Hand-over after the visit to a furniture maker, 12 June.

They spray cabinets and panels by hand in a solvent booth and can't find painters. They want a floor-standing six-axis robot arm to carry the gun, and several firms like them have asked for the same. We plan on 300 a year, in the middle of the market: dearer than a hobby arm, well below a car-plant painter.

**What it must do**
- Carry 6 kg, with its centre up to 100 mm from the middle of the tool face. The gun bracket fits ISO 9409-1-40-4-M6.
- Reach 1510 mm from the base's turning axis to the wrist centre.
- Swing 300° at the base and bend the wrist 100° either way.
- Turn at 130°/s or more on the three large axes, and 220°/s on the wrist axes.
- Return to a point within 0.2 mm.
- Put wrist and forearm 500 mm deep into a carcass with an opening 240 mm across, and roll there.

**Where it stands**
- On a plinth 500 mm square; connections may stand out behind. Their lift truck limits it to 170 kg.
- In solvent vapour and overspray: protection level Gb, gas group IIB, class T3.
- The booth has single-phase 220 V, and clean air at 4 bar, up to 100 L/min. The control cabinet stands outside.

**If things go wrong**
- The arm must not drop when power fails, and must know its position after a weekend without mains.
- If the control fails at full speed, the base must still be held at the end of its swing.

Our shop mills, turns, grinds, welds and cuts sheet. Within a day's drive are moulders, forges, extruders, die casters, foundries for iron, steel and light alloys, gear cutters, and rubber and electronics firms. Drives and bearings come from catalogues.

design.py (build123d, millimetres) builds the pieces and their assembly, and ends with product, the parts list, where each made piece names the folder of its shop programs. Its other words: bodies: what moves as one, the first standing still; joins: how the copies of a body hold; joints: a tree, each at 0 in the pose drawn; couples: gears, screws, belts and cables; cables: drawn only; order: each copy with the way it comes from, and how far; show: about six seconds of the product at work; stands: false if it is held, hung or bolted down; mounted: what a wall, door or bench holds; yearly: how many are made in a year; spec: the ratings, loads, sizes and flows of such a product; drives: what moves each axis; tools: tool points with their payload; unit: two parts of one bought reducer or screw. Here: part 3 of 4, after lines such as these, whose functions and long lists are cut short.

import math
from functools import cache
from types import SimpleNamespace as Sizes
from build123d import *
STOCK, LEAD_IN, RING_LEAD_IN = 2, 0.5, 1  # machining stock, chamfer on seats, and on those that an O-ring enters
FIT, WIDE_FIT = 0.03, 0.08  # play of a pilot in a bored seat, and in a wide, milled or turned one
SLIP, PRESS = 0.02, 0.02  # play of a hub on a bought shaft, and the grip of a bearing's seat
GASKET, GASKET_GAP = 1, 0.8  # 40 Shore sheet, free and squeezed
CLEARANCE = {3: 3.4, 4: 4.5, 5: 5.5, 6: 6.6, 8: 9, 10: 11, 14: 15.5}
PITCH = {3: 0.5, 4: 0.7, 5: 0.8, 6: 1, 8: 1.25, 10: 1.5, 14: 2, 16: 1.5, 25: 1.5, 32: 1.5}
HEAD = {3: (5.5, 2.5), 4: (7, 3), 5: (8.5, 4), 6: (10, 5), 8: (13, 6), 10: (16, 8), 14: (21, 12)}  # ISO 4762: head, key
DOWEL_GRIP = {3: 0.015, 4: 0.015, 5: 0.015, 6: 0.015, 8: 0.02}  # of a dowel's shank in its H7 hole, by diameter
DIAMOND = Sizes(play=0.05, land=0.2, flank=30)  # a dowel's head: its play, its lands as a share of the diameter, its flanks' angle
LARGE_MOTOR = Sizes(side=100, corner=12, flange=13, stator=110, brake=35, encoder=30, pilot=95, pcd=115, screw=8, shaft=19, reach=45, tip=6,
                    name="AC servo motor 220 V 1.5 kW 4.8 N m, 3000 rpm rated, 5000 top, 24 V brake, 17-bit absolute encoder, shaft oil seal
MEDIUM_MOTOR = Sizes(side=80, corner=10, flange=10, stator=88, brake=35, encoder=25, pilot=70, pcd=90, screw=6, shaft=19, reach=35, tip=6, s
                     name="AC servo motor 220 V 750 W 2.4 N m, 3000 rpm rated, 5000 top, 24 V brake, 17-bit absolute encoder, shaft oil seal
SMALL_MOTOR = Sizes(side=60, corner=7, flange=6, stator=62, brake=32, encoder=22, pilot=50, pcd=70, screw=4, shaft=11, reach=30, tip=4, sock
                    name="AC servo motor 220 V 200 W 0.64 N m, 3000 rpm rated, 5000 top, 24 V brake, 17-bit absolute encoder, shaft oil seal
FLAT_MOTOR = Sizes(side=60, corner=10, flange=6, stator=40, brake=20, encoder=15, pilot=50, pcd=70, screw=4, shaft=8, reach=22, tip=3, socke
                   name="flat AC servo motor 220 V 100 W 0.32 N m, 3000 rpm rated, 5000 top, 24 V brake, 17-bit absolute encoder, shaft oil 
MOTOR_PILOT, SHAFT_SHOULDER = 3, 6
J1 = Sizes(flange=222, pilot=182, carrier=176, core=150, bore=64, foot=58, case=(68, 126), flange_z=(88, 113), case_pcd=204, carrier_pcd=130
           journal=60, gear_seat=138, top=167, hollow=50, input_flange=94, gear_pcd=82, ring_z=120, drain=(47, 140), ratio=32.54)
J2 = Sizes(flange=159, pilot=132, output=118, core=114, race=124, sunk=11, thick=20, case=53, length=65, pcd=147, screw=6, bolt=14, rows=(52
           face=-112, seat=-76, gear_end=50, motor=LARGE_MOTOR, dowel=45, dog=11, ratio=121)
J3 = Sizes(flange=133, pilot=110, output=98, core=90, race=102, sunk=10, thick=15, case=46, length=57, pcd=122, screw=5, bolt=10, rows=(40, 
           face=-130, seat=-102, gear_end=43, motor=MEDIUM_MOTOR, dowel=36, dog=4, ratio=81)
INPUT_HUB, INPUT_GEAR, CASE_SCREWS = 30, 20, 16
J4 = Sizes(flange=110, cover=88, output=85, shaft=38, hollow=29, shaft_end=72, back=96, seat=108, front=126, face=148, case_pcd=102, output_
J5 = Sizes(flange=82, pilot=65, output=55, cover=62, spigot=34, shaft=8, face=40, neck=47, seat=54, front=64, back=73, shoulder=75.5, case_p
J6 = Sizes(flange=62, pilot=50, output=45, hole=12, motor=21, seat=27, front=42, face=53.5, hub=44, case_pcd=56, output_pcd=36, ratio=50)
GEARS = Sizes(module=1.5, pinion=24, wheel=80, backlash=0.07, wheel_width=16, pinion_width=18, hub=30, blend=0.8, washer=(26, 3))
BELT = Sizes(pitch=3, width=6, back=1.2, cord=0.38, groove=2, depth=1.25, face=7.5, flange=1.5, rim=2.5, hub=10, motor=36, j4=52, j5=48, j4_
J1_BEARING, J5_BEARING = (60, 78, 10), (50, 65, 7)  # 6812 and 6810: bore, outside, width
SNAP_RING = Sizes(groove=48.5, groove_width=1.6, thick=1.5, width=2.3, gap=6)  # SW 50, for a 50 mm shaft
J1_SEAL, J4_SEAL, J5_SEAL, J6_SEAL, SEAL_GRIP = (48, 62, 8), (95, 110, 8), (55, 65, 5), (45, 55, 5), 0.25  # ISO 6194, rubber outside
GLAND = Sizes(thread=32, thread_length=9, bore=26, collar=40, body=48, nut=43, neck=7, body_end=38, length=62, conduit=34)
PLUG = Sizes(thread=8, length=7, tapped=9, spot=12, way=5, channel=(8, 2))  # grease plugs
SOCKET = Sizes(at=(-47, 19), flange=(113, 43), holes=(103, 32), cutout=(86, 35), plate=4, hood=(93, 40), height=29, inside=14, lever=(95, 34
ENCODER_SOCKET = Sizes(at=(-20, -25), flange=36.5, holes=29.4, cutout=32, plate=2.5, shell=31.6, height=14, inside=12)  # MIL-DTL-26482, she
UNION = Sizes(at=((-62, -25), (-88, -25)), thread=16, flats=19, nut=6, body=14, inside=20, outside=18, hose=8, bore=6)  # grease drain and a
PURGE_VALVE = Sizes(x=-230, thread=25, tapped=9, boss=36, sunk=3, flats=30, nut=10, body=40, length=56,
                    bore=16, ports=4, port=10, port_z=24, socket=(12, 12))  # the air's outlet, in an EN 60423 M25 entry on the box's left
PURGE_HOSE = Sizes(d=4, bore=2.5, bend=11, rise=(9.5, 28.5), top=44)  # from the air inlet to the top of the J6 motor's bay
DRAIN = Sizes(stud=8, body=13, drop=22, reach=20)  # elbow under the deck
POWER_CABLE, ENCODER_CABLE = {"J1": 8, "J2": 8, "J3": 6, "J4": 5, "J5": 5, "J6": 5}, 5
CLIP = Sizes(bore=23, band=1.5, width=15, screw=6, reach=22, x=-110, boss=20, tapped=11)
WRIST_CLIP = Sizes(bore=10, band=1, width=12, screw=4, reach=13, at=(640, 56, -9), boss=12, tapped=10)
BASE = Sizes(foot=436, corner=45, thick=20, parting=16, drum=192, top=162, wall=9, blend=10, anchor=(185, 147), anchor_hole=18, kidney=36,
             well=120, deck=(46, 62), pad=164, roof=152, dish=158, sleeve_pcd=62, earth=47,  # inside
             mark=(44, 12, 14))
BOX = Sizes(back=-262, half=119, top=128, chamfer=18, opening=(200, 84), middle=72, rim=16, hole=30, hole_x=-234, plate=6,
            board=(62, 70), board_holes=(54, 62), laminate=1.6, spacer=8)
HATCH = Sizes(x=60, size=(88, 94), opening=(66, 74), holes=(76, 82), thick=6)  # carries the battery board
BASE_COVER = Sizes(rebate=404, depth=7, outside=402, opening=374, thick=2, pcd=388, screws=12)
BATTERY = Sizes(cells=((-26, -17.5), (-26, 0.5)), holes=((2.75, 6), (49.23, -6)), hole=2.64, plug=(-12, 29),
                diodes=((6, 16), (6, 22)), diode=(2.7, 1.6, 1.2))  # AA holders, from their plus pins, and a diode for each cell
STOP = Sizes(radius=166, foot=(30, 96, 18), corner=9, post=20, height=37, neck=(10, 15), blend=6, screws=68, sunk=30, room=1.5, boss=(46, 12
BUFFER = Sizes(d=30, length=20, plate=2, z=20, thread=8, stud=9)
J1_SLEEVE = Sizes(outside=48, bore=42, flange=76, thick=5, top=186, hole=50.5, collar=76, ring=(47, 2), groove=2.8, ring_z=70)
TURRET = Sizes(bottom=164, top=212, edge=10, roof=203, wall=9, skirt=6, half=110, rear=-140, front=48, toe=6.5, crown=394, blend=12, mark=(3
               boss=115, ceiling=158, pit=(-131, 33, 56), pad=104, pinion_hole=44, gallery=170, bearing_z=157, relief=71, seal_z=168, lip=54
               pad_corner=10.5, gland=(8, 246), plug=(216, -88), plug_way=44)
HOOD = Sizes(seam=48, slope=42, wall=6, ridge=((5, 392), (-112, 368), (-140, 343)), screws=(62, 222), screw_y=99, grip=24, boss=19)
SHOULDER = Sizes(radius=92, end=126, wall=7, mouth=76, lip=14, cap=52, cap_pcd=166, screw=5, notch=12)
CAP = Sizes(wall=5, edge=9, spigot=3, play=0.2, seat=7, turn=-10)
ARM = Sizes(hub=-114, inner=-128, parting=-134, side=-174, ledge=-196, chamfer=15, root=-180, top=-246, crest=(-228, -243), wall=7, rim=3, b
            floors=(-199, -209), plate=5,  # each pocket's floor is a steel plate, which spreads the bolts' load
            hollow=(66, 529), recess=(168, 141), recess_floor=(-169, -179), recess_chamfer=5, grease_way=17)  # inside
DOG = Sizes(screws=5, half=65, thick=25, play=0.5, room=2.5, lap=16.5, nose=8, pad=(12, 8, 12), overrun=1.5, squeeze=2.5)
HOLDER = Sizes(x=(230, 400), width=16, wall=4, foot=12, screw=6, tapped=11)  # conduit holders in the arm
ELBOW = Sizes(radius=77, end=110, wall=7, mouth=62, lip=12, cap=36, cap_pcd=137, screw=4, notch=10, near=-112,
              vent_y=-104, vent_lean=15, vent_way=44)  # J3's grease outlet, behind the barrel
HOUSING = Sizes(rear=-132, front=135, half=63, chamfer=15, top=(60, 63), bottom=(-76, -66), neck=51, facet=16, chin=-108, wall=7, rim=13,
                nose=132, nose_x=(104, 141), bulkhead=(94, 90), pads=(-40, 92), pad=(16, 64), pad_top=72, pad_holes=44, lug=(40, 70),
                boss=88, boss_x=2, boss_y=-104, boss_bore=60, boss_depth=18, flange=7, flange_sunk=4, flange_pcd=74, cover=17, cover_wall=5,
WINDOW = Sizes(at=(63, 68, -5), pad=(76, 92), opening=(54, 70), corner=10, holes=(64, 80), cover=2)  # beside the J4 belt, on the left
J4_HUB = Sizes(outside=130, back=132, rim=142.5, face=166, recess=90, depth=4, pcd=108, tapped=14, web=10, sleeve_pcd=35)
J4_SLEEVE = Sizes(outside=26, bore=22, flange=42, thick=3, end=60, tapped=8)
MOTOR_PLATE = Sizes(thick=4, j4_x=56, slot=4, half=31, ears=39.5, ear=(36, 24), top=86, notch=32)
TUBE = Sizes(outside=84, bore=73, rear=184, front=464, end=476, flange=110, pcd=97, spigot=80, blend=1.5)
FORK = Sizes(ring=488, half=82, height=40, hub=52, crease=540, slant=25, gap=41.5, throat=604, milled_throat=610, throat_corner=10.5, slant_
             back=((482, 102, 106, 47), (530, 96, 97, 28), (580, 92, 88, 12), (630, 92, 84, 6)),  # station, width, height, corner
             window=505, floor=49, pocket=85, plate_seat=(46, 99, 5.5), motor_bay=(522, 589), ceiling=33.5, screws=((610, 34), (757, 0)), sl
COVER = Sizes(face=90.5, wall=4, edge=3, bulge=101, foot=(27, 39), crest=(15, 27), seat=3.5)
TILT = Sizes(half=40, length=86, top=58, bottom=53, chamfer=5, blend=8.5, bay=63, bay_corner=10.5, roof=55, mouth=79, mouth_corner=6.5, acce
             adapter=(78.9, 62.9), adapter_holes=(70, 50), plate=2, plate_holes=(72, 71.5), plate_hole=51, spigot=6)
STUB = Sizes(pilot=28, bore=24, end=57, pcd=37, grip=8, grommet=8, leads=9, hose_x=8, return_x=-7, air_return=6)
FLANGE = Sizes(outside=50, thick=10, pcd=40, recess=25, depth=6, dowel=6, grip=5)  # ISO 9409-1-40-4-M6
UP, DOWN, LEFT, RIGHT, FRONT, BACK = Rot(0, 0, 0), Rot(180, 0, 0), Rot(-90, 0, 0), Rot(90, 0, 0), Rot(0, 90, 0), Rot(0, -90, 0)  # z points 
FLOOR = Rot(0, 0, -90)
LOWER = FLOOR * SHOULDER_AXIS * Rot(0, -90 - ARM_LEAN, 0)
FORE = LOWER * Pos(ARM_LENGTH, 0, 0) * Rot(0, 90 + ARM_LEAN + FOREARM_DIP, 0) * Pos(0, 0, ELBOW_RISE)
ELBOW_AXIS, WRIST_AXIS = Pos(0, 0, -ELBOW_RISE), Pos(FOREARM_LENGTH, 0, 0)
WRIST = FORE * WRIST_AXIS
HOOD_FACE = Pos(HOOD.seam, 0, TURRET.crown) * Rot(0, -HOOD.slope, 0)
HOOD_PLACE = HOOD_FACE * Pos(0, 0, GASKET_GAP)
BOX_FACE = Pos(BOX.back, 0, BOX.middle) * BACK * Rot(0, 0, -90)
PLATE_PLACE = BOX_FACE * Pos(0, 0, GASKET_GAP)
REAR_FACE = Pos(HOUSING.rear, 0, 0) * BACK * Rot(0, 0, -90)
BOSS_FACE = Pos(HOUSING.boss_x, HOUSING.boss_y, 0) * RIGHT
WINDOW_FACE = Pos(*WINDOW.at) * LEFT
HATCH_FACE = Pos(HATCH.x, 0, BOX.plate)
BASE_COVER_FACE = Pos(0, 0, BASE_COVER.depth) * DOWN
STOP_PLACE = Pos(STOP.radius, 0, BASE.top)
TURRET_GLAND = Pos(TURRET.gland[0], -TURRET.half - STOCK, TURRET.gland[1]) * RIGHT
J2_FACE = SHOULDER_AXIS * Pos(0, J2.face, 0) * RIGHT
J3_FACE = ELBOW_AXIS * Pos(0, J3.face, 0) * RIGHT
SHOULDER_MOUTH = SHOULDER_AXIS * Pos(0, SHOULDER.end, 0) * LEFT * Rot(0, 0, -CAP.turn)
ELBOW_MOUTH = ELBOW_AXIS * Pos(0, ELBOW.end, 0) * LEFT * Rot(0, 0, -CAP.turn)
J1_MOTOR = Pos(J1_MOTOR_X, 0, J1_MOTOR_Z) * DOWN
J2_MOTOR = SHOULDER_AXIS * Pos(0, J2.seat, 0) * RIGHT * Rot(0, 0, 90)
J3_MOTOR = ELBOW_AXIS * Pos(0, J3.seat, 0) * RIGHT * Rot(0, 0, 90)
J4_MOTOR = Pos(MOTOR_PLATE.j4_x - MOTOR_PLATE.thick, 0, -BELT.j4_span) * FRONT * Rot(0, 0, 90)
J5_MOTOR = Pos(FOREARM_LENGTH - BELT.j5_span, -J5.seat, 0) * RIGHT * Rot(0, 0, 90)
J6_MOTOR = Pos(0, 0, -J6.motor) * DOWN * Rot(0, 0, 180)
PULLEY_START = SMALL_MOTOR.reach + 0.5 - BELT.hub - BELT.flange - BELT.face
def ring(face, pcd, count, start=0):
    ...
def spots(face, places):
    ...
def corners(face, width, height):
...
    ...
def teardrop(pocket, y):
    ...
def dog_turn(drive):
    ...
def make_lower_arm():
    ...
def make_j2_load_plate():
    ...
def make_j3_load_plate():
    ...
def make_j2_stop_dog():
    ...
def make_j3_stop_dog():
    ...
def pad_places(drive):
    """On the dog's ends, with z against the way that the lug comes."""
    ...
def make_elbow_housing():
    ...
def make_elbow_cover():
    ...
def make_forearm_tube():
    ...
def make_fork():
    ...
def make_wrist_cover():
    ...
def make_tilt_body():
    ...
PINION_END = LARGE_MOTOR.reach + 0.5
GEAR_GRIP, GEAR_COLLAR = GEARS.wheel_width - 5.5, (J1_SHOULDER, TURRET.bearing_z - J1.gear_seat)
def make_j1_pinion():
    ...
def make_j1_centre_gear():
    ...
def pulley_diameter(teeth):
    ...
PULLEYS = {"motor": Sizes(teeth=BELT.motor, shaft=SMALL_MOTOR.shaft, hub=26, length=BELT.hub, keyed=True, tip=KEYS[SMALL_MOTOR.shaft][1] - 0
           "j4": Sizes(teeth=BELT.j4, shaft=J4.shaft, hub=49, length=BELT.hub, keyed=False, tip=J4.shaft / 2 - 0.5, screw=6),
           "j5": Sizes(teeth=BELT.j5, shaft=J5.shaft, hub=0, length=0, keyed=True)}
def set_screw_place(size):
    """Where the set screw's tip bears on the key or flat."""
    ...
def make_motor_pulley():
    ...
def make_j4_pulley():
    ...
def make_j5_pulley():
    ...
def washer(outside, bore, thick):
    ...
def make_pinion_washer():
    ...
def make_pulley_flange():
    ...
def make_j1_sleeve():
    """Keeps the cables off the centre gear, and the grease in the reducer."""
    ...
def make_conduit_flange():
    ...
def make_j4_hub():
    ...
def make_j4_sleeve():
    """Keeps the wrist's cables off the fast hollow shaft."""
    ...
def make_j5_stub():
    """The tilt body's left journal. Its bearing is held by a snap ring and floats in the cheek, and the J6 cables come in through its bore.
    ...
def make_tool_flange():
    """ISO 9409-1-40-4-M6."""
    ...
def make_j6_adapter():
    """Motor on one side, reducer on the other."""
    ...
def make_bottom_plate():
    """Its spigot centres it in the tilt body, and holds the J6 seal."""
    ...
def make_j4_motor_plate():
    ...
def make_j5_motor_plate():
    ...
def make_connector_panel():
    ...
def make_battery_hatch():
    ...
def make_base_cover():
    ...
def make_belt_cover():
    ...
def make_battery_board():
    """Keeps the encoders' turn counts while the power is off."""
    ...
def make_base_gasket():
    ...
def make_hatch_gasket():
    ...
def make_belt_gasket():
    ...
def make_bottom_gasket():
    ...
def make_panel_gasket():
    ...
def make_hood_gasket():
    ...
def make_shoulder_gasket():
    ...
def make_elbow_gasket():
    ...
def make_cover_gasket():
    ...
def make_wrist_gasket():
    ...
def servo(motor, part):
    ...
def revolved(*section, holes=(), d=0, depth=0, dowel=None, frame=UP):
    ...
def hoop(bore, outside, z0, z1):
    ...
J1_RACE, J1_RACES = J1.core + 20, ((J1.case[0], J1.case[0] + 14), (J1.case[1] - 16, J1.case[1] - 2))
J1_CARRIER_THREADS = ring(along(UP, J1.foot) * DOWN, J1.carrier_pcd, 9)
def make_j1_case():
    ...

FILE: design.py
def make_j1_carrier():
    (z0, z1), foot, bore = J1.case, J1.carrier - WIDE_FIT, J1.bore + 0.06
    with BuildPart() as carrier:
        Turned((J1.hollow, J1.foot + LEAD_IN), (J1.hollow + 1, J1.foot), (foot - 1, J1.foot), (foot, J1.foot + LEAD_IN), (foot, z0 - 1), (J1.core + 8, z0 - 1), (J1.core + 8, z0 - 0.05),
               (J1.core, z0 - 0.05), (J1.core, z1 - 1.95), (J1.core + 8, z1 - 1.95), (J1.core + 8, z1), (bore + 2 * LEAD_IN, z1), (bore, z1 - LEAD_IN), (bore, z0 + 12), (J1.hollow, z0 + 12))
        with Locations(*J1_CARRIER_THREADS):
            Drilled(10, 22)
        with Locations(*DRAIN_HOLE):  # the grease's way down through cranks and discs to the drain
            Drilled(PLUG.thread, z1 - BASE.deck[0])
        Dowelled("J1 carrier")
    return carrier.part


def make_j1_input():
    """Comes loose with its reducer, like the input gears of J2 and J3, and slides into the carrier from above."""
    low, flange, journal = J1.case[0] + 12.1, J1.gear_seat - 10, J1.journal + PRESS
    return revolved((J1.hollow, low), (J1.bore - 2 * LEAD_IN, low), (J1.bore, low + LEAD_IN), (J1.bore, flange), (J1.input_flange, flange), (J1.input_flange, J1.gear_seat),
                    (journal, J1.gear_seat), (journal, J1.top - LEAD_IN), (journal - 1, J1.top), (J1.hollow, J1.top), holes=J1_GEAR_HOLES, d=5, depth=10)


def races(drive):
    return (2 - drive.sunk, 14 - drive.sunk), (drive.case - 12, drive.case)


def cycloidal_case(joint, drive, face):
    pilot, race, groove, ring_z = drive.pilot - WIDE_FIT, drive.race, drive.pilot - 3, -drive.sunk / 2
    (_, inner), (outer, _) = races(drive)
    return revolved((race, -drive.sunk), (pilot - 1, -drive.sunk), (pilot, LEAD_IN - drive.sunk), (pilot, ring_z - 1.4), (groove, ring_z - 1.4), (groove, ring_z + 1.4), (pilot, ring_z + 1.4),
                    (pilot, 0), (drive.flange, 0), (drive.flange, drive.thick), (pilot, drive.thick), (pilot, drive.case - 6), (race + 4, drive.case), (race, drive.case), (race, outer),
                    (drive.core + 1, outer), (drive.core + 1, inner), (race, inner), holes=ring(along(UP, drive.thick), drive.pcd, CASE_SCREWS), d=CLEARANCE[drive.screw], depth=drive.thick,
                    dowel=f"{joint} case", frame=face)


def cycloidal_carrier(joint, drive, hub):
    output, low = drive.output - WIDE_FIT, -drive.sunk
    return revolved((INPUT_HUB + 0.1, low), (drive.core + 6, low), (drive.core + 6, low + 1.95), (drive.core, low + 1.95), (drive.core, drive.case + 0.05), (output, drive.case + 0.05),
                    (output, drive.length - LEAD_IN), (output - 1, drive.length), (INPUT_HUB + 0.1, drive.length), holes=rows(along(UP, drive.length), drive), d=drive.bolt, depth=drive.tapped,
                    dowel=f"{joint} output", frame=along(hub, -drive.face))


def input_end(drive):
    return drive.gear_end + drive.seat - drive.face


def cycloidal_input(drive):
    """Keyed on the motor's shaft, and drawn against its end by a screw."""
    motor = drive.motor
    with BuildPart() as gear:
        Turned((motor.shaft + SLIP, SHAFT_SHOULDER + 2), (INPUT_HUB, SHAFT_SHOULDER + 2), (INPUT_HUB, motor.reach + 6), (INPUT_GEAR, motor.reach + 11), (INPUT_GEAR, input_end(drive)),
               (CLEARANCE[motor.tip], input_end(drive)), (CLEARANCE[motor.tip], motor.reach), (motor.shaft + SLIP, motor.reach))
        Keyway(motor.shaft, 0, motor.reach)
    return gear.part


J4_RACE, J5_RACE, J6_RACE = (80, 94, J4.seat + 4, J4.front), (50, 60, J5.neck + 0.05, J5.seat + 1), (42, 50, J6.front - 7, J6.front)  # crossed rollers: bore, outside, from, to


def make_j4_case():
    bore, race, z0, _ = J4_RACE
    with BuildPart() as case:
        Turned((J4.shaft + 0.06, J4.back), (J4.cover, J4.back), (J4.cover, J4.seat), (J4.flange - 1, J4.seat), (J4.flange - WIDE_FIT, J4.seat + LEAD_IN), (J4.flange - WIDE_FIT, J4.front),
               (race, J4.front), (race, z0), (bore + 1, z0), (bore + 1, J4.seat + 0.9), (J4.shaft + 0.06, J4.seat + 0.9))
        with Locations(*ring(along(UP, J4.front), J4.case_pcd, 12, 15)):
            Drilled(CLEARANCE[4], J4.front - J4.seat)
        with Locations(*(FRONT.inverse() * hole for hole in J4_POST_HOLES)):
            Drilled(4, 8)
        Dowelled("J4 case", frame=FRONT)
    return case.part


def make_j4_output():
    bore, output = J4_RACE[0], J4.output - FIT
    return revolved((62, J4.seat + 1), (bore, J4.seat + 1), (bore, J4.front + 0.05), (output - 1, J4.front + 0.05), (output, J4.front + 1), (output, J4.face - LEAD_IN), (output - 1, J4.face),
                    (J4.shaft + 0.06, J4.face), (J4.shaft + 0.06, J4.front + 0.1), (62, J4.front + 0.1), holes=[FRONT.inverse() * hole for hole in J4_OUTPUT_HOLES], d=4, depth=8,
                    dowel="J4 output", frame=FRONT)


def make_j4_wave_generator():
    with BuildPart() as shaft:
        Turned((J4.hollow, J4.shaft_end), (J4.shaft, J4.shaft_end), (J4.shaft, J4.seat + 1), (61.9, J4.seat + 1), (61.9, J4.front), (J4.shaft, J4.front), (J4.shaft, J4.face - 2), (J4.hollow, J4.face - 2))
        Block((PULLEYS["j4"].tip, J4.shaft), both(10), (J4.back - 12, J4.back - 2), mode=Mode.SUBTRACT)
    return shaft.part


def make_j5_case():
    bore, race, z0, z1 = J5_RACE
    pilot = J5.pilot - FIT
    return revolved((race, z0 + 0.5), (pilot - 1, z0 + 0.5), (pilot, z0 + 1), (pilot, J5.seat), (J5.flange, J5.seat), (J5.flange, J5.front), (J5.cover, J5.front), (J5.cover, J5.back),
                    (J5.shaft + 4.06, J5.back), (J5.shaft + 4.06, J5.front - 0.9), (bore + 1, J5.front - 0.9), (bore + 1, z1), (race, z1),
                    holes=ring(along(UP, J5.front), J5.case_pcd, 8, 22.5), d=CLEARANCE[4], depth=J5.front - J5.seat, dowel="J5 case", frame=WRIST_AXIS * RIGHT)


J5_OUTPUT_THREADS = [RIGHT.inverse() * hole for hole in J5_OUTPUT_HOLES]


def make_j5_output():
    spigot = J5.spigot - FIT
    return revolved((0, J5.face - 3), (spigot - 1, J5.face - 3), (spigot, J5.face - 2.5), (spigot, J5.face), (J5.output - 1, J5.face), (J5.output, J5.face + 1), (J5.output, J5.neck), (J5_RACE[0], J5.neck),
                    (J5_RACE[0], J5.front - 1), (44, J5.front - 1), (44, J5.seat - 0.1), (0, J5.seat - 0.1), holes=J5_OUTPUT_THREADS, d=3, depth=6.5, dowel="J5 output", frame=RIGHT)


J5_SHAFT_END = J5.shoulder + BELT.flange + BELT.face - 0.5


def make_j5_wave_generator():
    with BuildPart() as shaft:
        Turned((0, J5.seat), (43.9, J5.seat), (43.9, J5.front - 1), (J5.shaft + 4, J5.front - 1), (J5.shaft + 4, J5.shoulder), (J5.shaft, J5.shoulder), (J5.shaft, J5_SHAFT_END), (0, J5_SHAFT_END))
        Key(J5.shaft, J5.shoulder + 0.5, J5_SHAFT_END - 0.5)
        with Locations(along(UP, J5_SHAFT_END)):
            Drilled(3, 9)
    return shaft.part


def make_j6_case():
    bore, race, z0, _ = J6_RACE
    pilot = J6.pilot - FIT
    return revolved((20, J6.seat - 2), (pilot - 1, J6.seat - 2), (pilot, J6.seat - 1.5), (pilot, J6.seat), (J6.flange, J6.seat), (J6.flange, J6.front), (race, J6.front), (race, z0),
                    (bore + 1, z0), (bore + 1, J6.seat + 0.9), (20, J6.seat + 0.9), holes=ring(along(UP, J6.front), J6.case_pcd, 6), d=CLEARANCE[3], depth=J6.front - J6.seat,
                    dowel="J6 case", frame=DOWN)


J6_OUTPUT_THREADS = [DOWN * hole for hole in J6_OUTPUT_HOLES]


def make_j6_output():
    return revolved((38, J6.seat + 1), (J6_RACE[0], J6.seat + 1), (J6_RACE[0], J6.front + 0.05), (J6.output, J6.front + 0.05), (J6.output, J6.face - 1), (J6.output - 1, J6.face), (J6.hole + 1, J6.face),
                    (J6.hole, J6.face - LEAD_IN), (J6.hole, J6.hub + 2.1), (38, J6.hub + 2.1), holes=J6_OUTPUT_THREADS, d=3, depth=6.5, dowel="J6 output", frame=DOWN)


def make_j6_wave_generator():
    """In the motor's frame."""
    start, end, bore = J6.seat + 1 - J6.motor, J6.hub + 2 - J6.motor, FLAT_MOTOR.shaft + SLIP
    with BuildPart() as cam:
        Turned((bore, start), (37.9, start), (37.9, start + 8), (16, start + 8), (16, end), (CLEARANCE[3], end), (CLEARANCE[3], FLAT_MOTOR.reach), (bore, FLAT_MOTOR.reach))
        Keyway(FLAT_MOTOR.shaft, 0, FLAT_MOTOR.reach)
    return cam.part


# ---------------------------------------------------------------- bought: small parts
def roller_ring(bore, outside, z0, z1):
    return hoop(bore + 0.06, outside, z0, z1)


def main_bearing(core, outside, race):
    return roller_ring(core, outside, 0, race[1] - race[0])


def bearing_ring(size, inner):
    bore, outside, width = size
    play, edge = (0, bore) if inner else (0.06, outside)
    middle, low, high = (bore + outside) / 2 - 2 + play, width / 2 - 1 - play / 2, width / 2 + 1 + play / 2
    return revolved((edge, 0), (middle, 0), (middle, low), (middle + 3, low), (middle + 3, high), (middle, high), (middle, width), (edge, width))


def make_j5_snap_ring():
    outside = SNAP_RING.groove / 2 + SNAP_RING.width
    with BuildPart() as snap_ring:
        with BuildSketch():
            Circle(outside)
            Circle(SNAP_RING.groove / 2, mode=Mode.SUBTRACT)
            with Locations((outside, 0)):
                Rectangle(outside, SNAP_RING.gap, mode=Mode.SUBTRACT)
        extrude(amount=SNAP_RING.thick)
    return snap_ring.part


def lip_seal(size):
    bore, outside, width = size[0], size[1] + SEAL_GRIP, size[2]
    return revolved((outside, 0), (outside, width), (bore + 2, width), (bore + 2, 3), (bore - 0.4, 2), (bore - 0.4, 1.4), (bore + 3, 1), (bore + 3, width - 1.5), (outside - 3, width - 1.5), (outside - 3, 0))


def o_ring(bore, cord):
    with BuildPart() as seal:
        Torus((bore + cord) / 2, cord / 2)
    return seal.part


def belt(teeth, span):
    """Round the motor's pulley at the origin and the driven one on y."""
    def loop(out):
        small, large = pulley_diameter(BELT.motor) / 2 + out, pulley_diameter(teeth) / 2 + out
        return Rot(0, 0, 90) * Plane.XZ.to_local_coords(teardrop(((0, small), (span, large)), 0))

    with BuildPart() as band:
        extrude(loop(BELT.back), amount=BELT.width, dir=(0, 0, 1))
        extrude(loop(0.02), amount=BELT.width, dir=(0, 0, 1), mode=Mode.SUBTRACT)
    return band.part


@cache
def cap_screw(d, length):
    """ISO 4762."""
    head, key = HEAD[d]
    with BuildPart() as screw:
        Turned((0, -length), (0.8 * d, -length), (d, 0.1 * d - length), (d, 0), (head, 0), (head, 0.9 * d), (0.9 * head, d), (0, d))
        with BuildSketch(Plane.XY.offset(d)):
            RegularPolygon(key / 2, 6, major_radius=False)
        extrude(amount=-0.55 * d, mode=Mode.SUBTRACT)
    return screw.part


WASHER = (9, 0.8)  # M4: outside, thickness


@cache
def washer_screw(d, length):
    """DIN 6900: a socket screw whose washer is captive, drawn as one."""
    with BuildPart() as screw:
        with Locations(along(UP, WASHER[1])):
            add(cap_screw(d, length))
        Rod(WASHER[0], 0, WASHER[1])
    return screw.part


@cache
def dowel_pin(d, length):
    """A round shank and a diamond head, whose two lands lie on y."""
    shank, head, land, slope = d + DOWEL_GRIP[d], d - DIAMOND.play, DIAMOND.land * d, math.tan(math.radians(DIAMOND.flank))
    tip = (math.sqrt(head ** 2 - land ** 2) + land / slope) / 2
    with BuildPart() as pin:
        Turned((0, 0), (0.8 * d, 0), (shank, 0.1 * d), (shank, length / 2), (head, length / 2), (head, length - 0.1 * d), (0.8 * d, length), (0, length))
        with BuildSketch(Plane.XY.offset(length / 2)):
            Circle(d)
            Polygon(*mirrored([(0, -tip), (tip * slope, 0), (0, tip)]), align=None, mode=Mode.SUBTRACT)
        extrude(amount=length / 2, mode=Mode.SUBTRACT)
    return pin.part


@cache
def socket_stud(d, length):
    """A set screw or a grease plug."""
    with BuildPart() as screw:
        Turned((0, -length), (d - 0.9, -length), (d, 0.5 - length), (d, 0), (0, 0))
        with BuildSketch():
            RegularPolygon(d / 4, 6, major_radius=False)
        extrude(amount=-d / 2, mode=Mode.SUBTRACT)
    return screw.part


SPACER_STUD = 6


@cache
def spacer(d, length):
    with BuildPart() as post:
        with BuildSketch():
            RegularPolygon(HEAD[d][0] / 2, 6, major_radius=False)
        extrude(amount=length)
        Rod(d, -SPACER_STUD, 0)
        with Locations(along(UP, length)):
            Drilled(d, min(length - 2, 10))
    return post.part


def make_buffer_stud():
    return revolved((0, -BUFFER.stud), (BUFFER.thread, -BUFFER.stud), (BUFFER.thread, 0), (BUFFER.d, 0), (BUFFER.d, BUFFER.plate), (0, BUFFER.plate))


def make_stop_buffer():
    return revolved((0, BUFFER.plate), (BUFFER.d, BUFFER.plate), (BUFFER.d, BUFFER.length - 1), (BUFFER.d - 2, BUFFER.length), (0, BUFFER.length))


def make_stop_pad():
    with BuildPart() as pad:
        Block(both(DOG.pad[0] / 2), both(DOG.pad[1] / 2), (0, DOG.pad[2]))
    return pad.part


@cache
def cell_diode():
    """Keeps a fresh backup cell from driving current into a spent one."""
    long, wide, high = BATTERY.diode
    with BuildPart() as diode:
        Block(both(long / 2), both(wide / 2), (0, high))
    return diode.part


def cable_clip(size):
    """Its two ends lie on each other under the screw, and its loop hangs toward y."""
    loop = size.bore / 2 + size.band
    with BuildPart() as clip:
        Block(both(size.width / 2), (-size.width / 2, size.reach), (0, 2 * size.band))
        with Locations(Pos(0, size.reach, loop) * FRONT):
            Rod(2 * loop - 0.1, *both(size.width / 2))
            Rod(size.bore, *both(size.width / 2), Mode.SUBTRACT)
        Rod(CLEARANCE[size.screw], 0, 2 * size.band, Mode.SUBTRACT)
    return clip.part


HOLDER_AXIS = HOLDER.foot + GLAND.conduit / 2


def make_conduit_holder():
    """Its lid, and the rib that locks in the conduit's corrugation."""
    outside = GLAND.conduit + 2 * HOLDER.wall
    with BuildPart() as holder:
        Block(both(HOLDER.width / 2), both(outside / 2), (0, HOLDER_AXIS))
        with Locations(along(UP, HOLDER_AXIS) * FRONT):
            Rod(outside - 0.2, *both(HOLDER.width / 2))
            Rod(GLAND.conduit, *both(HOLDER.width / 2), Mode.SUBTRACT)
        with Locations(DOWN):
            Drilled(HOLDER.screw, HOLDER.tapped)
    return holder.part

def make_wrist_grommet():
    """Grips both J6 cables and the purge hose in the stub; the fourth hole stays open and lets the air back out."""
    with BuildPart() as grommet:
        Rod(STUB.bore + 0.3, 0, STUB.grommet)
        with Locations(*[(0, y, STUB.grommet) for y in both(STUB.leads / 2)]):
            Drilled(ENCODER_CABLE, STUB.grommet)
        for x, d in ((STUB.hose_x, PURGE_HOSE.d), (STUB.return_x, STUB.air_return)):
            with Locations((x, 0, STUB.grommet)):
                Drilled(d, STUB.grommet)
    return grommet.part


def make_drain_elbow():
    with BuildPart() as elbow:
        Rod(PLUG.thread, -DRAIN.stud, 0)
        Rod(DRAIN.body, 0, DRAIN.drop + DRAIN.body / 2 + 1)
        with Locations(along(UP, DRAIN.drop) * FRONT):
            Rod(DRAIN.body - 1, 0, DRAIN.reach)
            Rod(UNION.bore, 0, DRAIN.reach, Mode.SUBTRACT)
        Rod(PLUG.way, -DRAIN.stud, DRAIN.drop + PLUG.way / 2 + 1, Mode.SUBTRACT)
    return elbow.part


def bulkhead_union(capped, inner_bore=UNION.bore):
    with BuildPart() as union:
        with BuildSketch():
            RegularPolygon(UNION.flats / 2, 6, major_radius=False)
        extrude(amount=UNION.nut)
        Rod(UNION.thread, -BOX.plate, 0)
        Rod(UNION.body, -UNION.inside, UNION.outside)
        Rod(inner_bore, -UNION.inside, 0, Mode.SUBTRACT)
        Rod(UNION.bore, 0, UNION.outside - (2 if capped else 0), Mode.SUBTRACT)
    return union.part


def make_purge_valve():
    """Relief valve with the keyed M12 socket of its two switches."""
    size = PURGE_VALVE
    with BuildPart() as valve:
        with BuildSketch():
            RegularPolygon(size.flats / 2, 6, major_radius=False)
        extrude(amount=size.nut)
        Rod(size.thread, -size.tapped, 0)
        Rod(size.body, size.nut, size.length)
        chamfer(circles_of(valve, size.body), 1)
        Rod(size.socket[0], size.length, size.length + size.socket[1])
        Rod(size.bore, -size.tapped, size.port_z + size.port, Mode.SUBTRACT)
        with Locations(*(place * FRONT for place in ring(along(UP, size.port_z), size.body, size.ports))):
            Drilled(size.port, (size.body - size.port) / 2)
    return valve.part


def make_gland():
    g = GLAND
    return revolved((g.bore, -g.thread_length), (g.thread, -g.thread_length), (g.thread, 0), (g.collar, 0), (g.collar, g.neck - 2), (g.body - 2, g.neck - 2), (g.body, g.neck), (g.body, g.body_end - 2),
                    (g.body - 4, g.body_end), (g.nut - 3, g.body_end), (g.nut - 3, g.body_end + 2), (g.nut, g.body_end + 3), (g.nut, g.length - 3), (g.nut - 4, g.length),
                    (g.conduit + 0.6, g.length), (g.conduit + 0.6, g.body_end), (g.bore, g.body_end))


def make_blanking_plug():
    return revolved((0, -3), (BOX.hole - 5, -3), (BOX.hole - 4, -1), (BOX.hole + 0.3, -1), (BOX.hole + 0.3, -9), (0, -9))


def make_socket():
    """Size 16 B bulkhead housing with its keyed insert and its locking lever."""
    long, out, high = SOCKET.lever
    with BuildPart() as socket:
        Block(*(both(size / 2) for size in SOCKET.flange), (0, SOCKET.plate), 3)
        Block(both(long / 2), (-6, out), (SOCKET.height - 3 - high, SOCKET.height - 3), 3)
        Block(both(long / 2 - 3), (0, out - 6), (SOCKET.plate, SOCKET.height), mode=Mode.SUBTRACT)
        Block(*(both(size / 2) for size in SOCKET.hood), (0, SOCKET.height), 4)
        Block(*(both(size / 2 - 1) for size in SOCKET.cutout), (-BOX.plate - SOCKET.inside, 0), 3)
        Block(*(both(size / 2 - 4) for size in SOCKET.hood), (SOCKET.height - 8, SOCKET.height), 2, mode=Mode.SUBTRACT)
        Block((SOCKET.hood[0] / 2 - 8, SOCKET.hood[0] / 2 - 3), both(2), (SOCKET.height - 9, SOCKET.height - 1))
        with Locations(*corners(along(UP, SOCKET.plate), *SOCKET.holes)):
            Drilled(CLEARANCE[4], SOCKET.plate)
    return socket.part


def make_encoder_socket():
    """Round bayonet socket with its key."""
    size = ENCODER_SOCKET
    with BuildPart() as socket:
        Block(both(size.flange / 2), both(size.flange / 2), (0, size.plate), 3)
        Rod(size.shell, -size.inside, size.height)
        Rod(size.shell - 4, size.height - 8, size.height, Mode.SUBTRACT)
        Block(both(1.5), (size.shell / 2 - 3.5, size.shell / 2 - 1), (size.height - 9, size.height - 1))
        with Locations(*corners(along(UP, size.plate), size.holes, size.holes)):
            Drilled(CLEARANCE[3], size.plate)
    return socket.part


# ---------------------------------------------------------------- places in the assembly
J1_DRIVE, J2_DRIVE, J3_DRIVE, J4_DRIVE, J5_DRIVE, J6_DRIVE = FLOOR * J1_MOTOR, FLOOR * J2_MOTOR, FORE * J3_MOTOR, FORE * J4_MOTOR, FORE * J5_MOTOR, WRIST * J6_MOTOR
J1_SHAFT = J1_DRIVE * Rot(0, 0, 180 / GEARS.pinion)  # a gap of the pinion faces a tooth of the wheel
J2_UNIT, J3_UNIT, J4_UNIT, J5_UNIT, J6_UNIT = FLOOR * J2_FACE, FORE * J3_FACE, FORE * FRONT, WRIST * RIGHT, WRIST * DOWN
J2_OUTPUT, J3_OUTPUT = (LOWER * along(hub, -drive.face) for drive, hub in HUBS)
MOTOR_PULLEYS = [along(drive, PULLEY_START) for drive in (J4_DRIVE, J5_DRIVE)]
J4_PULLEY = along(J4_UNIT, MOTOR_PLATE.j4_x - MOTOR_PLATE.thick + PULLEY_START + 2 * (BELT.hub + BELT.flange) + BELT.face) * DOWN
BELT_START = PULLEY_START + BELT.hub + BELT.flange + (BELT.face - BELT.width) / 2
J5_BEARING_PLACE = WRIST * along(LEFT, J5.seat - J5_BEARING[2])
J5_SEALS = [WRIST * along(side, FORK.gap + J5_SEAL[2]) * DOWN for side in (LEFT, RIGHT)]
GROMMET_FACES = J5.seat - 1, J5.seat - 1 - STUB.grommet
BOTTOM_PLATE = along(J6_UNIT, TILT.bottom + GASKET_GAP)
PANEL, GLANDS = FLOOR * PLATE_PLACE, (FLOOR * TURRET_GLAND, FORE * along(BOSS_FACE, HOUSING.flange))
HATCH_PLACE = PANEL * along(HATCH_FACE, GASKET_GAP)
BOARD = HATCH_PLACE * along(DOWN, BOX.spacer)
BUFFERS = [FLOOR * STOP_PLACE * place for place in BUFFER_PLACES]
DOGS = [along(reducer, drive.thick) * dog_turn(drive) for reducer, drive in ((J2_UNIT, J2), (J3_UNIT, J3))]
PADS = [dog * place for dog, drive in zip(DOGS, (J2, J3)) for place in pad_places(drive)]
HOLDERS = [LOWER * along(hole, -ARM.wall) * DOWN for hole in HOLDER_HOLES]
# All are reached from outside. J1 is filled at the turret and drains from under its reducer to the panel; J2 and J3 are filled at the arm's hubs and drain at the barrels
GREASE_PLUGS = [FLOOR * J1_PLUG, FLOOR * J2_PLUG, *(LOWER * place for place in HUB_PLUGS), FORE * J3_PLUG]
SET_SCREWS = [along(wheel * set_screw_place(PULLEYS[kind]), PULLEYS[kind].screw) for wheel, kind in zip((*MOTOR_PULLEYS, J4_PULLEY), ("motor", "motor", "j4"))]
POST = J4.back - MOTOR_PLATE.j4_x
LUG, LOCK_WASHER = (10, 5.3, 1), (10, 5.3, 0.6)  # DIN 46234 and DIN 6798 A, M5


def case_holes(holes, k, dog):
    """The holes of a reducer's case that its stop dog covers, or the others."""
    return [hole for n, hole in enumerate(holes) if (n in DOG_SCREWS[k]) == dog]


# Screws that go into aluminium or bear on it are tightened to 3, 4.5 and 7 kN (M4, M5, M6), half of what strips their threads in the castings:
# the J3 case then grips 660 N m, and the J4 case stays shut up to 900 N m.
# Those on shafts, and the set screws, go in with thread locker
# name: link, thread, length, frame, holes, and what lies between the holes and the head
SCREWS = {
    "Panel screw": ("base", 5, 16, PANEL, spots(UP, PLATE_SPOTS), BOX.plate),
    "Socket screw": ("base", 4, 10, PANEL, SOCKET_HOLES, SOCKET.plate),
    "Encoder socket screw": ("base", 3, 8, PANEL, ENCODER_HOLES, ENCODER_SOCKET.plate),
    "Hatch screw": ("base", 4, 12, PANEL, HATCH_HOLES, GASKET_GAP + HATCH.thick),
    "Board screw": ("base", 3, 6, HATCH_PLACE, BOARD_HOLES, BOX.spacer + BOX.laminate),
    "Base cover screw": ("base", 4, 10, FLOOR * BASE_COVER_FACE, BASE_COVER_HOLES, GASKET_GAP + BASE_COVER.thick),
    "Stop block screw": ("base", 8, 30, FLOOR, STOP_HOLES, STOP.foot[2]),
    "Earth screw": ("base", 5, 10, FLOOR, EARTH_HOLE, LUG[2] + LOCK_WASHER[2]),
    "Clip screw": ("base", CLIP.screw, 12, FLOOR, CLIP_HOLE, 2 * CLIP.band),
    "J1 carrier screw": ("base", 10, 30, FLOOR, J1_CARRIER_HOLES, 0),
    "J1 sleeve screw": ("base", 5, 16, FLOOR, J1_SLEEVE_HOLES, J1_SLEEVE.thick),
    "J1 case screw": ("turret", 10, 45, FLOOR, J1_CASE_HOLES, J1.flange_z[1] - J1.flange_z[0]),
    "J1 gear screw": ("J1 input", 5, 20, FLOOR, J1_GEAR_HOLES, GEAR_GRIP),
    "J1 pinion screw": ("J1 rotor", 6, 16, J1_SHAFT, [UP], PINION_END + GEARS.washer[1]),
    "J1 motor screw": ("turret", 8, 25, FLOOR, motor_holes(J1_MOTOR, LARGE_MOTOR), LARGE_MOTOR.flange),
    "Hood screw": ("turret", 5, 35, FLOOR, spots(HOOD_PLACE, HOOD_SPOTS), HOOD.grip),
    "J2 case screw": ("turret", 6, 30, FLOOR, case_holes(J2_CASE_HOLES, 0, False), J2.thick),
    "J2 dog screw": ("turret", 6, 55, FLOOR, case_holes(J2_CASE_HOLES, 0, True), J2.thick + DOG.thick),
    "J2 input screw": ("J2 rotor", 6, 55, J2_DRIVE, [UP], input_end(J2)),
    "J2 motor screw": ("turret", 8, 25, FLOOR, motor_holes(J2_MOTOR, LARGE_MOTOR), LARGE_MOTOR.flange),
    "Shoulder cap screw": ("turret", 5, 16, FLOOR, ring(SHOULDER_MOUTH, SHOULDER.cap_pcd, 3), GASKET_GAP + CAP.seat),
    "J2 output bolt": ("lower arm", 14, 40, LOWER, J2_BOLTS, ARM.plate),
    "J3 output bolt": ("lower arm", 10, 40, LOWER, J3_BOLTS, ARM.plate),
    "Holder screw": ("lower arm", HOLDER.screw, 16, LOWER, HOLDER_HOLES, 0),
    "J3 case screw": ("elbow", 5, 25, FORE, case_holes(J3_CASE_HOLES, 1, False), J3.thick),
    "J3 dog screw": ("elbow", 5, 50, FORE, case_holes(J3_CASE_HOLES, 1, True), J3.thick + DOG.thick),
    "J3 input screw": ("J3 rotor", 6, 50, J3_DRIVE, [UP], input_end(J3)),
    "J3 motor screw": ("elbow", 6, 20, FORE, motor_holes(J3_MOTOR, MEDIUM_MOTOR), MEDIUM_MOTOR.flange),
    "Elbow cap screw": ("elbow", 4, 16, FORE, ring(ELBOW_MOUTH, ELBOW.cap_pcd, 3), GASKET_GAP + CAP.seat),
    "Elbow cover screw": ("elbow", 4, 20, FORE, spots(REAR_FACE, REAR_SPOTS), GASKET_GAP + HOUSING.cover - HOUSING.cover_sunk),
    "Belt cover screw": ("elbow", 4, 10, FORE, corners(WINDOW_FACE, *WINDOW.holes), GASKET_GAP + WINDOW.cover),
    "Conduit flange screw": ("elbow", 4, 10, FORE, ring(BOSS_FACE, HOUSING.flange_pcd, 4), HOUSING.flange - HOUSING.flange_sunk),
    "J4 case screw": ("elbow", 4, 25, FORE, J4_CASE_HOLES, J4.front - J4.seat),
    "J4 motor screw": ("elbow", 4, 10, FORE, motor_holes(J4_MOTOR, SMALL_MOTOR), SMALL_MOTOR.flange),
    "J4 plate screw": ("elbow", 4, 12, FORE, J4_POST_HOLES, POST + MOTOR_PLATE.thick),
    "J4 hub screw": ("forearm", 4, 16, FORE, J4_OUTPUT_HOLES, J4_HUB.web),
    "J4 sleeve screw": ("forearm", 3, 10, FORE, J4_SLEEVE_HOLES, J4_SLEEVE.thick),
    "Tube rear screw": ("forearm", 6, 30, FORE, TUBE_REAR_HOLES, TUBE.rear - J4_HUB.face),
    "Tube front screw": ("forearm", 5, 20, FORE, TUBE_FRONT_HOLES, TUBE.end - TUBE.front),
    "J5 case screw": ("forearm", 4, 20, FORE, J5_CASE_HOLES, J5.front - J5.seat),
    "Wrist clip screw": ("forearm", WRIST_CLIP.screw, 10, FORE, WRIST_CLIP_HOLE, 2 * WRIST_CLIP.band),
    "J5 motor screw": ("forearm", 4, 10, FORE, motor_holes(J5_MOTOR, SMALL_MOTOR), SMALL_MOTOR.flange),
    "J5 plate screw": ("forearm", 4, 12, FORE, J5_PLATE_HOLES, MOTOR_PLATE.thick),
    "J5 pulley screw": ("J5 input", 3, 8, J5_UNIT, [UP], J5.shoulder + 2 * BELT.flange + BELT.face),
    "Wrist cover screw": ("forearm", 4, 12, FORE, [side * hole for side in SIDES for hole in COVER_HOLES + SLANT_HOLES], GASKET_GAP + COVER.seat),
    "J5 output screw": ("wrist", 3, 10, WRIST, J5_OUTPUT_HOLES, TILT.grip),
    "J5 stub screw": ("wrist", 4, 16, WRIST, STUB_HOLES, STUB.grip),
    "J6 motor screw": ("wrist", 4, 12, WRIST, motor_holes(J6_MOTOR, FLAT_MOTOR), FLAT_MOTOR.flange),
    "J6 adapter screw": ("wrist", 4, 12, WRIST, ADAPTER_HOLES, J6.seat - J6.motor),
    "J6 case screw": ("wrist", 3, 20, WRIST, J6_CASE_HOLES, J6.front - J6.seat),
    "J6 cam screw": ("J6 rotor", 3, 8, J6_UNIT, [UP], J6.hub + 2),
    "Bottom plate screw": ("wrist", 3, 8, WRIST, BOTTOM_HOLES, GASKET_GAP + TILT.plate),
    "Tool flange screw": ("flange", 3, 10, WRIST, J6_OUTPUT_HOLES, FLANGE.grip),
}
IN_SLOTS = ("J4 plate screw", "J5 plate screw")  # with captive washers
# dowel: link, frame, and the piece that it is pressed into
DOWEL_HOMES = {"J1 carrier": ("base", FLOOR, "Base"), "J1 case": ("turret", FLOOR, "Turret"), "J2 case": ("turret", FLOOR, "Turret"),
               "J2 output": ("lower arm", LOWER, "J2 carrier"), "J3 output": ("lower arm", LOWER, "J3 carrier"),
               "J3 case": ("elbow", FORE, "Elbow housing"), "J4 case": ("elbow", FORE, "Elbow housing"),
               "J4 output": ("forearm", FORE, "J4 hub"), "Tube rear": ("forearm", FORE, "J4 hub"), "Tube front": ("forearm", FORE, "Fork"), "J5 case": ("forearm", FORE, "Fork"),
               "J5 output": ("wrist", WRIST, "Tilt body"), "J6 case": ("wrist", WRIST, "J6 adapter"), "J6 output": ("flange", WRIST, "Tool flange")}


def screw_places(name):
    frame, holes, grip = SCREWS[name][3:]
    return [frame * place for place in lifted(holes, grip)]


def screws(name):
    return [place * (washer_screw if name in IN_SLOTS else cap_screw)(*SCREWS[name][1:3]) for place in screw_places(name)]


def dowel_place(name):
    return DOWEL_HOMES[name][1] * along(DOWELS[name][0], -DOWELS[name][2] / 2)


def dowel(name):
    return dowel_place(name) * dowel_pin(*DOWELS[name][1:3])


if __name__ == "__main__":
    wrist_cover, wrist_gasket, motor_pulley, gland = make_wrist_cover(), make_wrist_gasket(), make_motor_pulley(), make_gland()
    buffer, buffer_stud, pad, holder, j5_seal = make_stop_buffer(), make_buffer_stud(), make_stop_pad(), make_conduit_holder(), lip_seal(J5_SEAL)
    assembly = Compound(children=[
        FLOOR * make_base(),  # Base-1
        FLOOR * BOX_FACE * make_panel_gasket(),  # Panel gasket-1
        PANEL * make_connector_panel(),  # Connector panel-1
        PANEL * SOCKET_PLACE * make_socket(),  # Socket-1
        PANEL * ENCODER_PLACE * make_encoder_socket(),  # Encoder socket-1
        PANEL * UNION_PLACES[0] * bulkhead_union(True),  # Drain union-1
        PANEL * UNION_PLACES[1] * bulkhead_union(False, PURGE_HOSE.bore),  # Air inlet-1
        FLOOR * VALVE_SEAT * make_purge_valve(),  # Purge valve-1
        PANEL * HATCH_FACE * make_hatch_gasket(),  # Hatch gasket-1
        HATCH_PLACE * make_battery_hatch(),  # Battery hatch-1
        *[HATCH_PLACE * place * spacer(3, BOX.spacer) for place in BOARD_HOLES],  # Board spacer
        BOARD * make_battery_board(),  # Battery board-1
        *[place * cell_diode() for place in spots(along(BOARD, BOX.laminate), BATTERY.diodes)],  # Cell diode
        FLOOR * BOX_HOLE * make_blanking_plug(),  # Blanking plug-1
        FLOOR * EARTH_HOLE[0] * washer(*LUG),  # Earth lug-1
        FLOOR * along(EARTH_HOLE[0], LUG[2]) * washer(*LOCK_WASHER),  # Lock washer-1
        FLOOR * STOP_PLACE * make_stop_block(),  # Stop block-1
        *[place * buffer_stud for place in BUFFERS],  # Buffer stud
        *[place * buffer for place in BUFFERS],  # Stop buffer
        FLOOR * CLIP_HOLE[0] * cable_clip(CLIP),  # Cable clip-1
        FLOOR * DRAIN_HOLE[0] * make_drain_elbow(),  # Drain elbow-1
        FLOOR * BASE_COVER_FACE * make_base_gasket(),  # Base gasket-1
        FLOOR * along(BASE_COVER_FACE, GASKET_GAP) * make_base_cover(),  # Base cover-1
        FLOOR * make_j1_sleeve(),  # J1 sleeve-1
        along(FLOOR, J1_SLEEVE.ring_z) * o_ring(*J1_SLEEVE.ring),  # Sleeve O-ring-1
        FLOOR * make_j1_carrier(),  # J1 carrier-1
        FLOOR * make_j1_case(),  # J1 case-1
        FLOOR * make_j1_input(),  # J1 input shaft-1
        *[along(FLOOR, race[0]) * main_bearing(J1.core, J1_RACE, race) for race in J1_RACES],  # J1 main bearing
        along(FLOOR, J1.ring_z) * o_ring(J1.pilot - 5, 3),  # J1 O-ring-1
        along(FLOOR, J1.gear_seat) * make_j1_centre_gear(),  # J1 centre gear-1

        along(FLOOR, TURRET.bearing_z) * bearing_ring(J1_BEARING, True),  # J1 bearing inner ring-1
        along(FLOOR, TURRET.bearing_z) * bearing_ring(J1_BEARING, False),  # J1 bearing outer ring-1
        along(FLOOR, TURRET.seal_z) * lip_seal(J1_SEAL),  # J1 seal-1
        J1_SHAFT * make_j1_pinion(),  # J1 pinion-1
        along(J1_SHAFT, PINION_END) * make_pinion_washer(),  # Pinion washer-1
        FLOOR * make_turret(),  # Turret-1
        FLOOR * HOOD_FACE * make_hood_gasket(),  # Hood gasket-1
        FLOOR * HOOD_PLACE * make_hood(),  # Hood-1
        *[place * servo(LARGE_MOTOR, "stator") for place in (J1_DRIVE, J2_DRIVE)],  # Large stator
        *[place * servo(LARGE_MOTOR, "rotor") for place in (J1_SHAFT, J2_DRIVE)],  # Large rotor
        *[place * servo(LARGE_MOTOR, "brake") for place in (J1_DRIVE, J2_DRIVE)],  # Large brake
        *[place * servo(LARGE_MOTOR, "encoder") for place in (J1_DRIVE, J2_DRIVE)],  # Large encoder
        J2_UNIT * cycloidal_case("J2", J2, J2_FACE),  # J2 case-1
        J2_OUTPUT * cycloidal_carrier("J2", *HUBS[0]),  # J2 carrier-1
        J2_DRIVE * cycloidal_input(J2),  # J2 input gear-1
        *[along(J2_UNIT, race[0]) * main_bearing(J2.core, J2.race, race) for race in races(J2)],  # J2 main bearing
        along(J2_UNIT, -J2.sunk / 2) * o_ring(J2.pilot - 3, 2),  # J2 O-ring-1
        FLOOR * SHOULDER_MOUTH * make_shoulder_gasket(),  # Shoulder gasket-1
        FLOOR * along(SHOULDER_MOUTH, GASKET_GAP) * make_shoulder_cap(),  # Shoulder cap-1
        *[place * socket_stud(PLUG.thread, PLUG.length) for place in GREASE_PLUGS],  # Grease plug
        *[place * gland for place in GLANDS],  # Conduit gland
        LOWER * make_lower_arm(),  # Lower arm-1
        LOWER * PLATE_SEATS[0] * make_j2_load_plate(),  # J2 load plate-1
        LOWER * PLATE_SEATS[1] * make_j3_load_plate(),  # J3 load plate-1
        DOGS[0] * make_j2_stop_dog(),  # J2 stop dog-1
        DOGS[1] * make_j3_stop_dog(),  # J3 stop dog-1
        *[place * pad for place in PADS],  # Stop pad
        *[place * holder for place in HOLDERS],  # Conduit holder
        J3_UNIT * cycloidal_case("J3", J3, J3_FACE),  # J3 case-1
        J3_OUTPUT * cycloidal_carrier("J3", *HUBS[1]),  # J3 carrier-1
        J3_DRIVE * cycloidal_input(J3),  # J3 input gear-1
        *[along(J3_UNIT, race[0]) * main_bearing(J3.core, J3.race, race) for race in races(J3)],  # J3 main bearing
        along(J3_UNIT, -J3.sunk / 2) * o_ring(J3.pilot - 3, 2),  # J3 O-ring-1
        J3_DRIVE * servo(MEDIUM_MOTOR, "stator"),  # Medium stator-1
        J3_DRIVE * servo(MEDIUM_MOTOR, "rotor"),  # Medium rotor-1
        J3_DRIVE * servo(MEDIUM_MOTOR, "brake"),  # Medium brake-1
        J3_DRIVE * servo(MEDIUM_MOTOR, "encoder"),  # Medium encoder-1
        FORE * make_elbow_housing(),  # Elbow housing-1
        FORE * ELBOW_MOUTH * make_elbow_gasket(),  # Elbow gasket-1
        FORE * along(ELBOW_MOUTH, GASKET_GAP) * make_elbow_cap(),  # Elbow cap-1
        FORE * REAR_FACE * make_cover_gasket(),  # Cover gasket-1
        FORE * along(REAR_FACE, GASKET_GAP) * make_elbow_cover(),  # Elbow cover-1
        FORE * WINDOW_FACE * make_belt_gasket(),  # Belt gasket-1
        FORE * along(WINDOW_FACE, GASKET_GAP) * make_belt_cover(),  # Belt cover-1
        FORE * BOSS_FACE * make_conduit_flange(),  # Conduit flange-1
        J4_UNIT * make_j4_case(),  # J4 case-1
        J4_UNIT * make_j4_output(),  # J4 flexspline-1
        J4_UNIT * make_j4_wave_generator(),  # J4 wave generator-1
        J4_UNIT * roller_ring(*J4_RACE),  # J4 crossed rollers-1
        along(J4_UNIT, HOUSING.nose_x[1] - J4_SEAL[2]) * lip_seal(J4_SEAL),  # J4 seal-1
        *[FORE * place * spacer(4, POST) for place in J4_POST_HOLES],  # J4 post
        J4_DRIVE * make_j4_motor_plate(),  # J4 motor plate-1
        J4_PULLEY * make_j4_pulley(),  # J4 pulley-1
        along(J4_DRIVE, BELT_START) * belt(BELT.j4, BELT.j4_span),  # J4 belt-1
        *[place * servo(SMALL_MOTOR, "stator") for place in (J4_DRIVE, J5_DRIVE)],  # Small stator
        *[place * servo(SMALL_MOTOR, "rotor") for place in (J4_DRIVE, J5_DRIVE)],  # Small rotor
        *[place * servo(SMALL_MOTOR, "brake") for place in (J4_DRIVE, J5_DRIVE)],  # Small brake
        *[place * servo(SMALL_MOTOR, "encoder") for place in (J4_DRIVE, J5_DRIVE)],  # Small encoder
        *[place * motor_pulley for place in MOTOR_PULLEYS],  # Motor pulley
        *[place * socket_stud(4, PULLEYS["motor"].screw) for place in SET_SCREWS],  # Set screw
        FORE * make_j4_hub(),  # J4 hub-1
        FORE * make_j4_sleeve(),  # J4 sleeve-1
        FORE * make_forearm_tube(),  # Forearm tube-1
        FORE * make_fork(),  # Fork-1
        *[FORE * side * wrist_gasket for side in SIDES],  # Wrist gasket
        *[FORE * side * wrist_cover for side in SIDES],  # Wrist cover
        J5_UNIT * make_j5_case(),  # J5 case-1
        J5_UNIT * make_j5_output(),  # J5 flexspline-1
        J5_UNIT * make_j5_wave_generator(),  # J5 wave generator-1
        J5_UNIT * roller_ring(*J5_RACE),  # J5 crossed rollers-1
        J5_DRIVE * make_j5_motor_plate(),  # J5 motor plate-1
        along(J5_UNIT, J5.shoulder) * make_j5_pulley(),  # J5 pulley-1
        along(J5_UNIT, J5.shoulder + BELT.flange + BELT.face) * make_pulley_flange(),  # Pulley flange-1
        along(J5_DRIVE, BELT_START) * Rot(0, 0, 180) * belt(BELT.j5, BELT.j5_span),  # J5 belt-1
        WRIST * LEFT * make_j5_stub(),  # J5 stub-1
        J5_BEARING_PLACE * bearing_ring(J5_BEARING, True),  # J5 bearing inner ring-1
        J5_BEARING_PLACE * bearing_ring(J5_BEARING, False),  # J5 bearing outer ring-1
        along(J5_BEARING_PLACE, J5_BEARING[2]) * make_j5_snap_ring(),  # J5 snap ring-1
        *[place * j5_seal for place in J5_SEALS],  # J5 seal
        WRIST * along(LEFT, GROMMET_FACES[1]) * make_wrist_grommet(),  # Wrist grommet-1
        FORE * WRIST_CLIP_HOLE[0] * cable_clip(WRIST_CLIP),  # Wrist clip-1
        WRIST * make_tilt_body(),  # Tilt body-1
        along(J6_UNIT, J6.motor) * make_j6_adapter(),  # J6 adapter-1
        J6_DRIVE * servo(FLAT_MOTOR, "stator"),  # Flat stator-1
        J6_DRIVE * servo(FLAT_MOTOR, "rotor"),  # Flat rotor-1
        J6_DRIVE * servo(FLAT_MOTOR, "brake"),  # Flat brake-1
        J6_DRIVE * servo(FLAT_MOTOR, "encoder"),  # Flat encoder-1
        J6_UNIT * make_j6_case(),  # J6 case-1
        J6_UNIT * make_j6_output(),  # J6 flexspline-1
        J6_DRIVE * make_j6_wave_generator(),  # J6 wave generator-1
        J6_UNIT * roller_ring(*J6_RACE),  # J6 crossed rollers-1
        along(J6_UNIT, TILT.bottom) * make_bottom_gasket(),  # Bottom gasket-1
        BOTTOM_PLATE * make_bottom_plate(),  # Bottom plate-1
        along(BOTTOM_PLATE, -TILT.spigot) * lip_seal(J6_SEAL),  # J6 seal-1
        along(J6_UNIT, J6.face) * make_tool_flange(),  # Tool flange-1
        dowel("J1 carrier"),  # J1 carrier dowel-1
        dowel("J1 case"),  # J1 case dowel-1
        dowel("J2 case"),  # J2 case dowel-1
        dowel("J2 output"),  # J2 output dowel-1
        dowel("J3 output"),  # J3 output dowel-1
        dowel("J3 case"),  # J3 case dowel-1
        dowel("J4 case"),  # J4 case dowel-1
        dowel("J4 output"),  # J4 output dowel-1
        dowel("Tube rear"),  # Tube rear dowel-1
        dowel("Tube front"),  # Tube front dowel-1
        dowel("J5 case"),  # J5 case dowel-1
        dowel("J5 output"),  # J5 output dowel-1
        dowel("J6 case"),  # J6 case dowel-1
        dowel("J6 output"),  # J6 output dowel-1
        *screws("Panel screw"),  # Panel screw
        *screws("Socket screw"),  # Socket screw
        *screws("Encoder socket screw"),  # Encoder socket screw
        *screws("Hatch screw"),  # Hatch screw
        *screws("Board screw"),  # Board screw
        *screws("Base cover screw"),  # Base cover screw
        *screws("Stop block screw"),  # Stop block screw
        *screws("Earth screw"),  # Earth screw
        *screws("Clip screw"),  # Clip screw
        *screws("J1 carrier screw"),  # J1 carrier screw
        *screws("J1 sleeve screw"),  # J1 sleeve screw
        *screws("J1 case screw"),  # J1 case screw
        *screws("J1 gear screw"),  # J1 gear screw
        *screws("J1 pinion screw"),  # J1 pinion screw
        *screws("J1 motor screw"),  # J1 motor screw
        *screws("Hood screw"),  # Hood screw
        *screws("J2 case screw"),  # J2 case screw
        *screws("J2 dog screw"),  # J2 dog screw
        *screws("J2 input screw"),  # J2 input screw
        *screws("J2 motor screw"),  # J2 motor screw
        *screws("Shoulder cap screw"),  # Shoulder cap screw
        *screws("J2 output bolt"),  # J2 output bolt
        *screws("J3 output bolt"),  # J3 output bolt
        *screws("Holder screw"),  # Holder screw
        *screws("J3 case screw"),  # J3 case screw
        *screws("J3 dog screw"),  # J3 dog screw
        *screws("J3 input screw"),  # J3 input screw
        *screws("J3 motor screw"),  # J3 motor screw
        *screws("Elbow cap screw"),  # Elbow cap screw
        *screws("Elbow cover screw"),  # Elbow cover screw
        *screws("Belt cover screw"),  # Belt cover screw
        *screws("Conduit flange screw"),  # Conduit flange screw
        *screws("J4 case screw"),  # J4 case screw
        *screws("J4 motor screw"),  # J4 motor screw
        *screws("J4 plate screw"),  # J4 plate screw
        *screws("J4 hub screw"),  # J4 hub screw
        *screws("J4 sleeve screw"),  # J4 sleeve screw
        *screws("Tube rear screw"),  # Tube rear screw
        *screws("Tube front screw"),  # Tube front screw
        *screws("J5 case screw"),  # J5 case screw
        *screws("Wrist clip screw"),  # Wrist clip screw
        *screws("J5 stub screw"),  # J5 stub screw
        *screws("J5 motor screw"),  # J5 motor screw
        *screws("J5 plate screw"),  # J5 plate screw
        *screws("J5 pulley screw"),  # J5 pulley screw
        *screws("Wrist cover screw"),  # Wrist cover screw
        *screws("J5 output screw"),  # J5 output screw
        *screws("J6 motor screw"),  # J6 motor screw
        *screws("J6 adapter screw"),  # J6 adapter screw
        *screws("J6 case screw"),  # J6 case screw
        *screws("J6 cam screw"),  # J6 cam screw
        *screws("Bottom plate screw"),  # Bottom plate screw
        *screws("Tool flange screw"),  # Tool flange screw
    ])


# ---------------------------------------------------------------- product
def spot(place):
    return [round(value, 3) for value in place.position]


def heading(place):
    return [round(value, 5) for value in Plane(place).z_dir]


def one(*names):
    return [f"{name}-1" for name in names]


def some(name, last, first=1):
    return [f"{name}-{k}" for k in range(first, last + 1)]


def tapped(pattern, d, depth):
    return [{"male": False, "d": d, "pitch": PITCH[d], "from": spot(place), "to": spot(along(place, -depth))} for place in pattern]


def stud(d, length):
    return [{"male": True, "d": d, "pitch": PITCH[d], "from": [0, 0, 0], "to": [0, 0, -length]}]


def made(material, finish, *names):
    return {name: {"folder": name.lower().replace(" ", "_"), "material": material, "finish": finish} for name in names}


def bought(name, material, finish, grams, threads=()):
    return {"bought": name, "material": material, "finish": finish, "grams": grams, **({"threads": list(threads)} if threads else {})}


def unit(name, *parts):
    return {piece: bought(name, "steel", "steel", *facts) for piece, *facts in parts}


def motor_pieces(size, motor):
    grams = 1000 * motor.kg
    return {f"{size} stator": bought(motor.name, "steel", "black paint", round(0.58 * grams)),
            f"{size} rotor": bought(motor.name, "steel", "steel", round(0.22 * grams), tapped([along(UP, motor.reach)], motor.tip, 3 * motor.tip)),
            f"{size} brake": bought(motor.name, "steel", "blackened steel", round(0.16 * grams)),
            f"{size} encoder": bought(motor.name, "aluminium", "red paint", round(0.04 * grams))}


def motor_case(size, k=1):
    return [f"{size} {part}-{k}" for part in ("stator", "brake", "encoder")]


def whole_motor(size, k=1):
    return {"put": motor_case(size, k) + [f"{size} rotor-{k}"]}


def hinge(name, on, moves, place, *limits):
    return {"name": name, "type": "hinge", "on": on, "moves": moves, "at": spot(place), "axis": heading(place), **({"range": list(limits)} if limits else {})}


def put(copies, way, travel):
    return {"put": copies if isinstance(copies, list) else [copies], "from": heading(way), "travel": travel}


def pinned(name):
    return put(f"{name} dowel-1", dowel_place(name), DOWELS[name][2])


def holder_put(k, mouth):
    """A conduit holder goes in at the tip of a pocket, and along the arm's hollow."""
    moves = Plane(LOWER).x_dir * (mouth - HOLDER.x[k]), Plane(LOWER * RIGHT).z_dir * 120
    return {"put": [f"Conduit holder-{k + 1}"], "path": [[round(v, 3) for v in move] for move in moves]}


def screwed(name, room=5):
    """A step for each direction that these screws come from."""
    ways = {}
    for k, place in enumerate(screw_places(name), 1):
        ways.setdefault(tuple(heading(place)), []).append(f"{name}-{k}")
    return [{"put": copies, "from": list(way), "travel": SCREWS[name][2] + room} for way, copies in ways.items()]


def screwed_from_the_side(name):
    """Between the tube's flanges, each screw comes in sideways before it is driven."""
    return [{"put": [f"{name}-{k}"], "path": [[round(v, 3) for v in move] for move in (Plane(place).z_dir * (SCREWS[name][2] + 5), Plane(place).x_dir * 40)]}
            for k, place in enumerate(screw_places(name), 1)]


PAINT = "#77757a paint"
SPRAYED = ("J2 output bolt", "J3 output bolt", "Tube rear screw", "Tube front screw")  # painted with the robot
BUFFER_NAME = "polyurethane stop buffer 30 x 20, 90 Shore A, bonded to a steel plate with an M8 stud"
PIECES = {
    **made("cast iron", PAINT, "Base", "Turret"),
    **made("aluminium A356", PAINT, "Hood", "Shoulder cap", "Lower arm", "Elbow housing", "Elbow cap", "Elbow cover", "Forearm tube", "Fork", "Wrist cover"),
    **made("aluminium 6061-T6", PAINT, "Conduit flange", "J4 hub", "Tilt body", "Bottom plate"),
    **made("aluminium 6061-T6", "aluminium", "Motor pulley", "J4 pulley", "J5 pulley"),
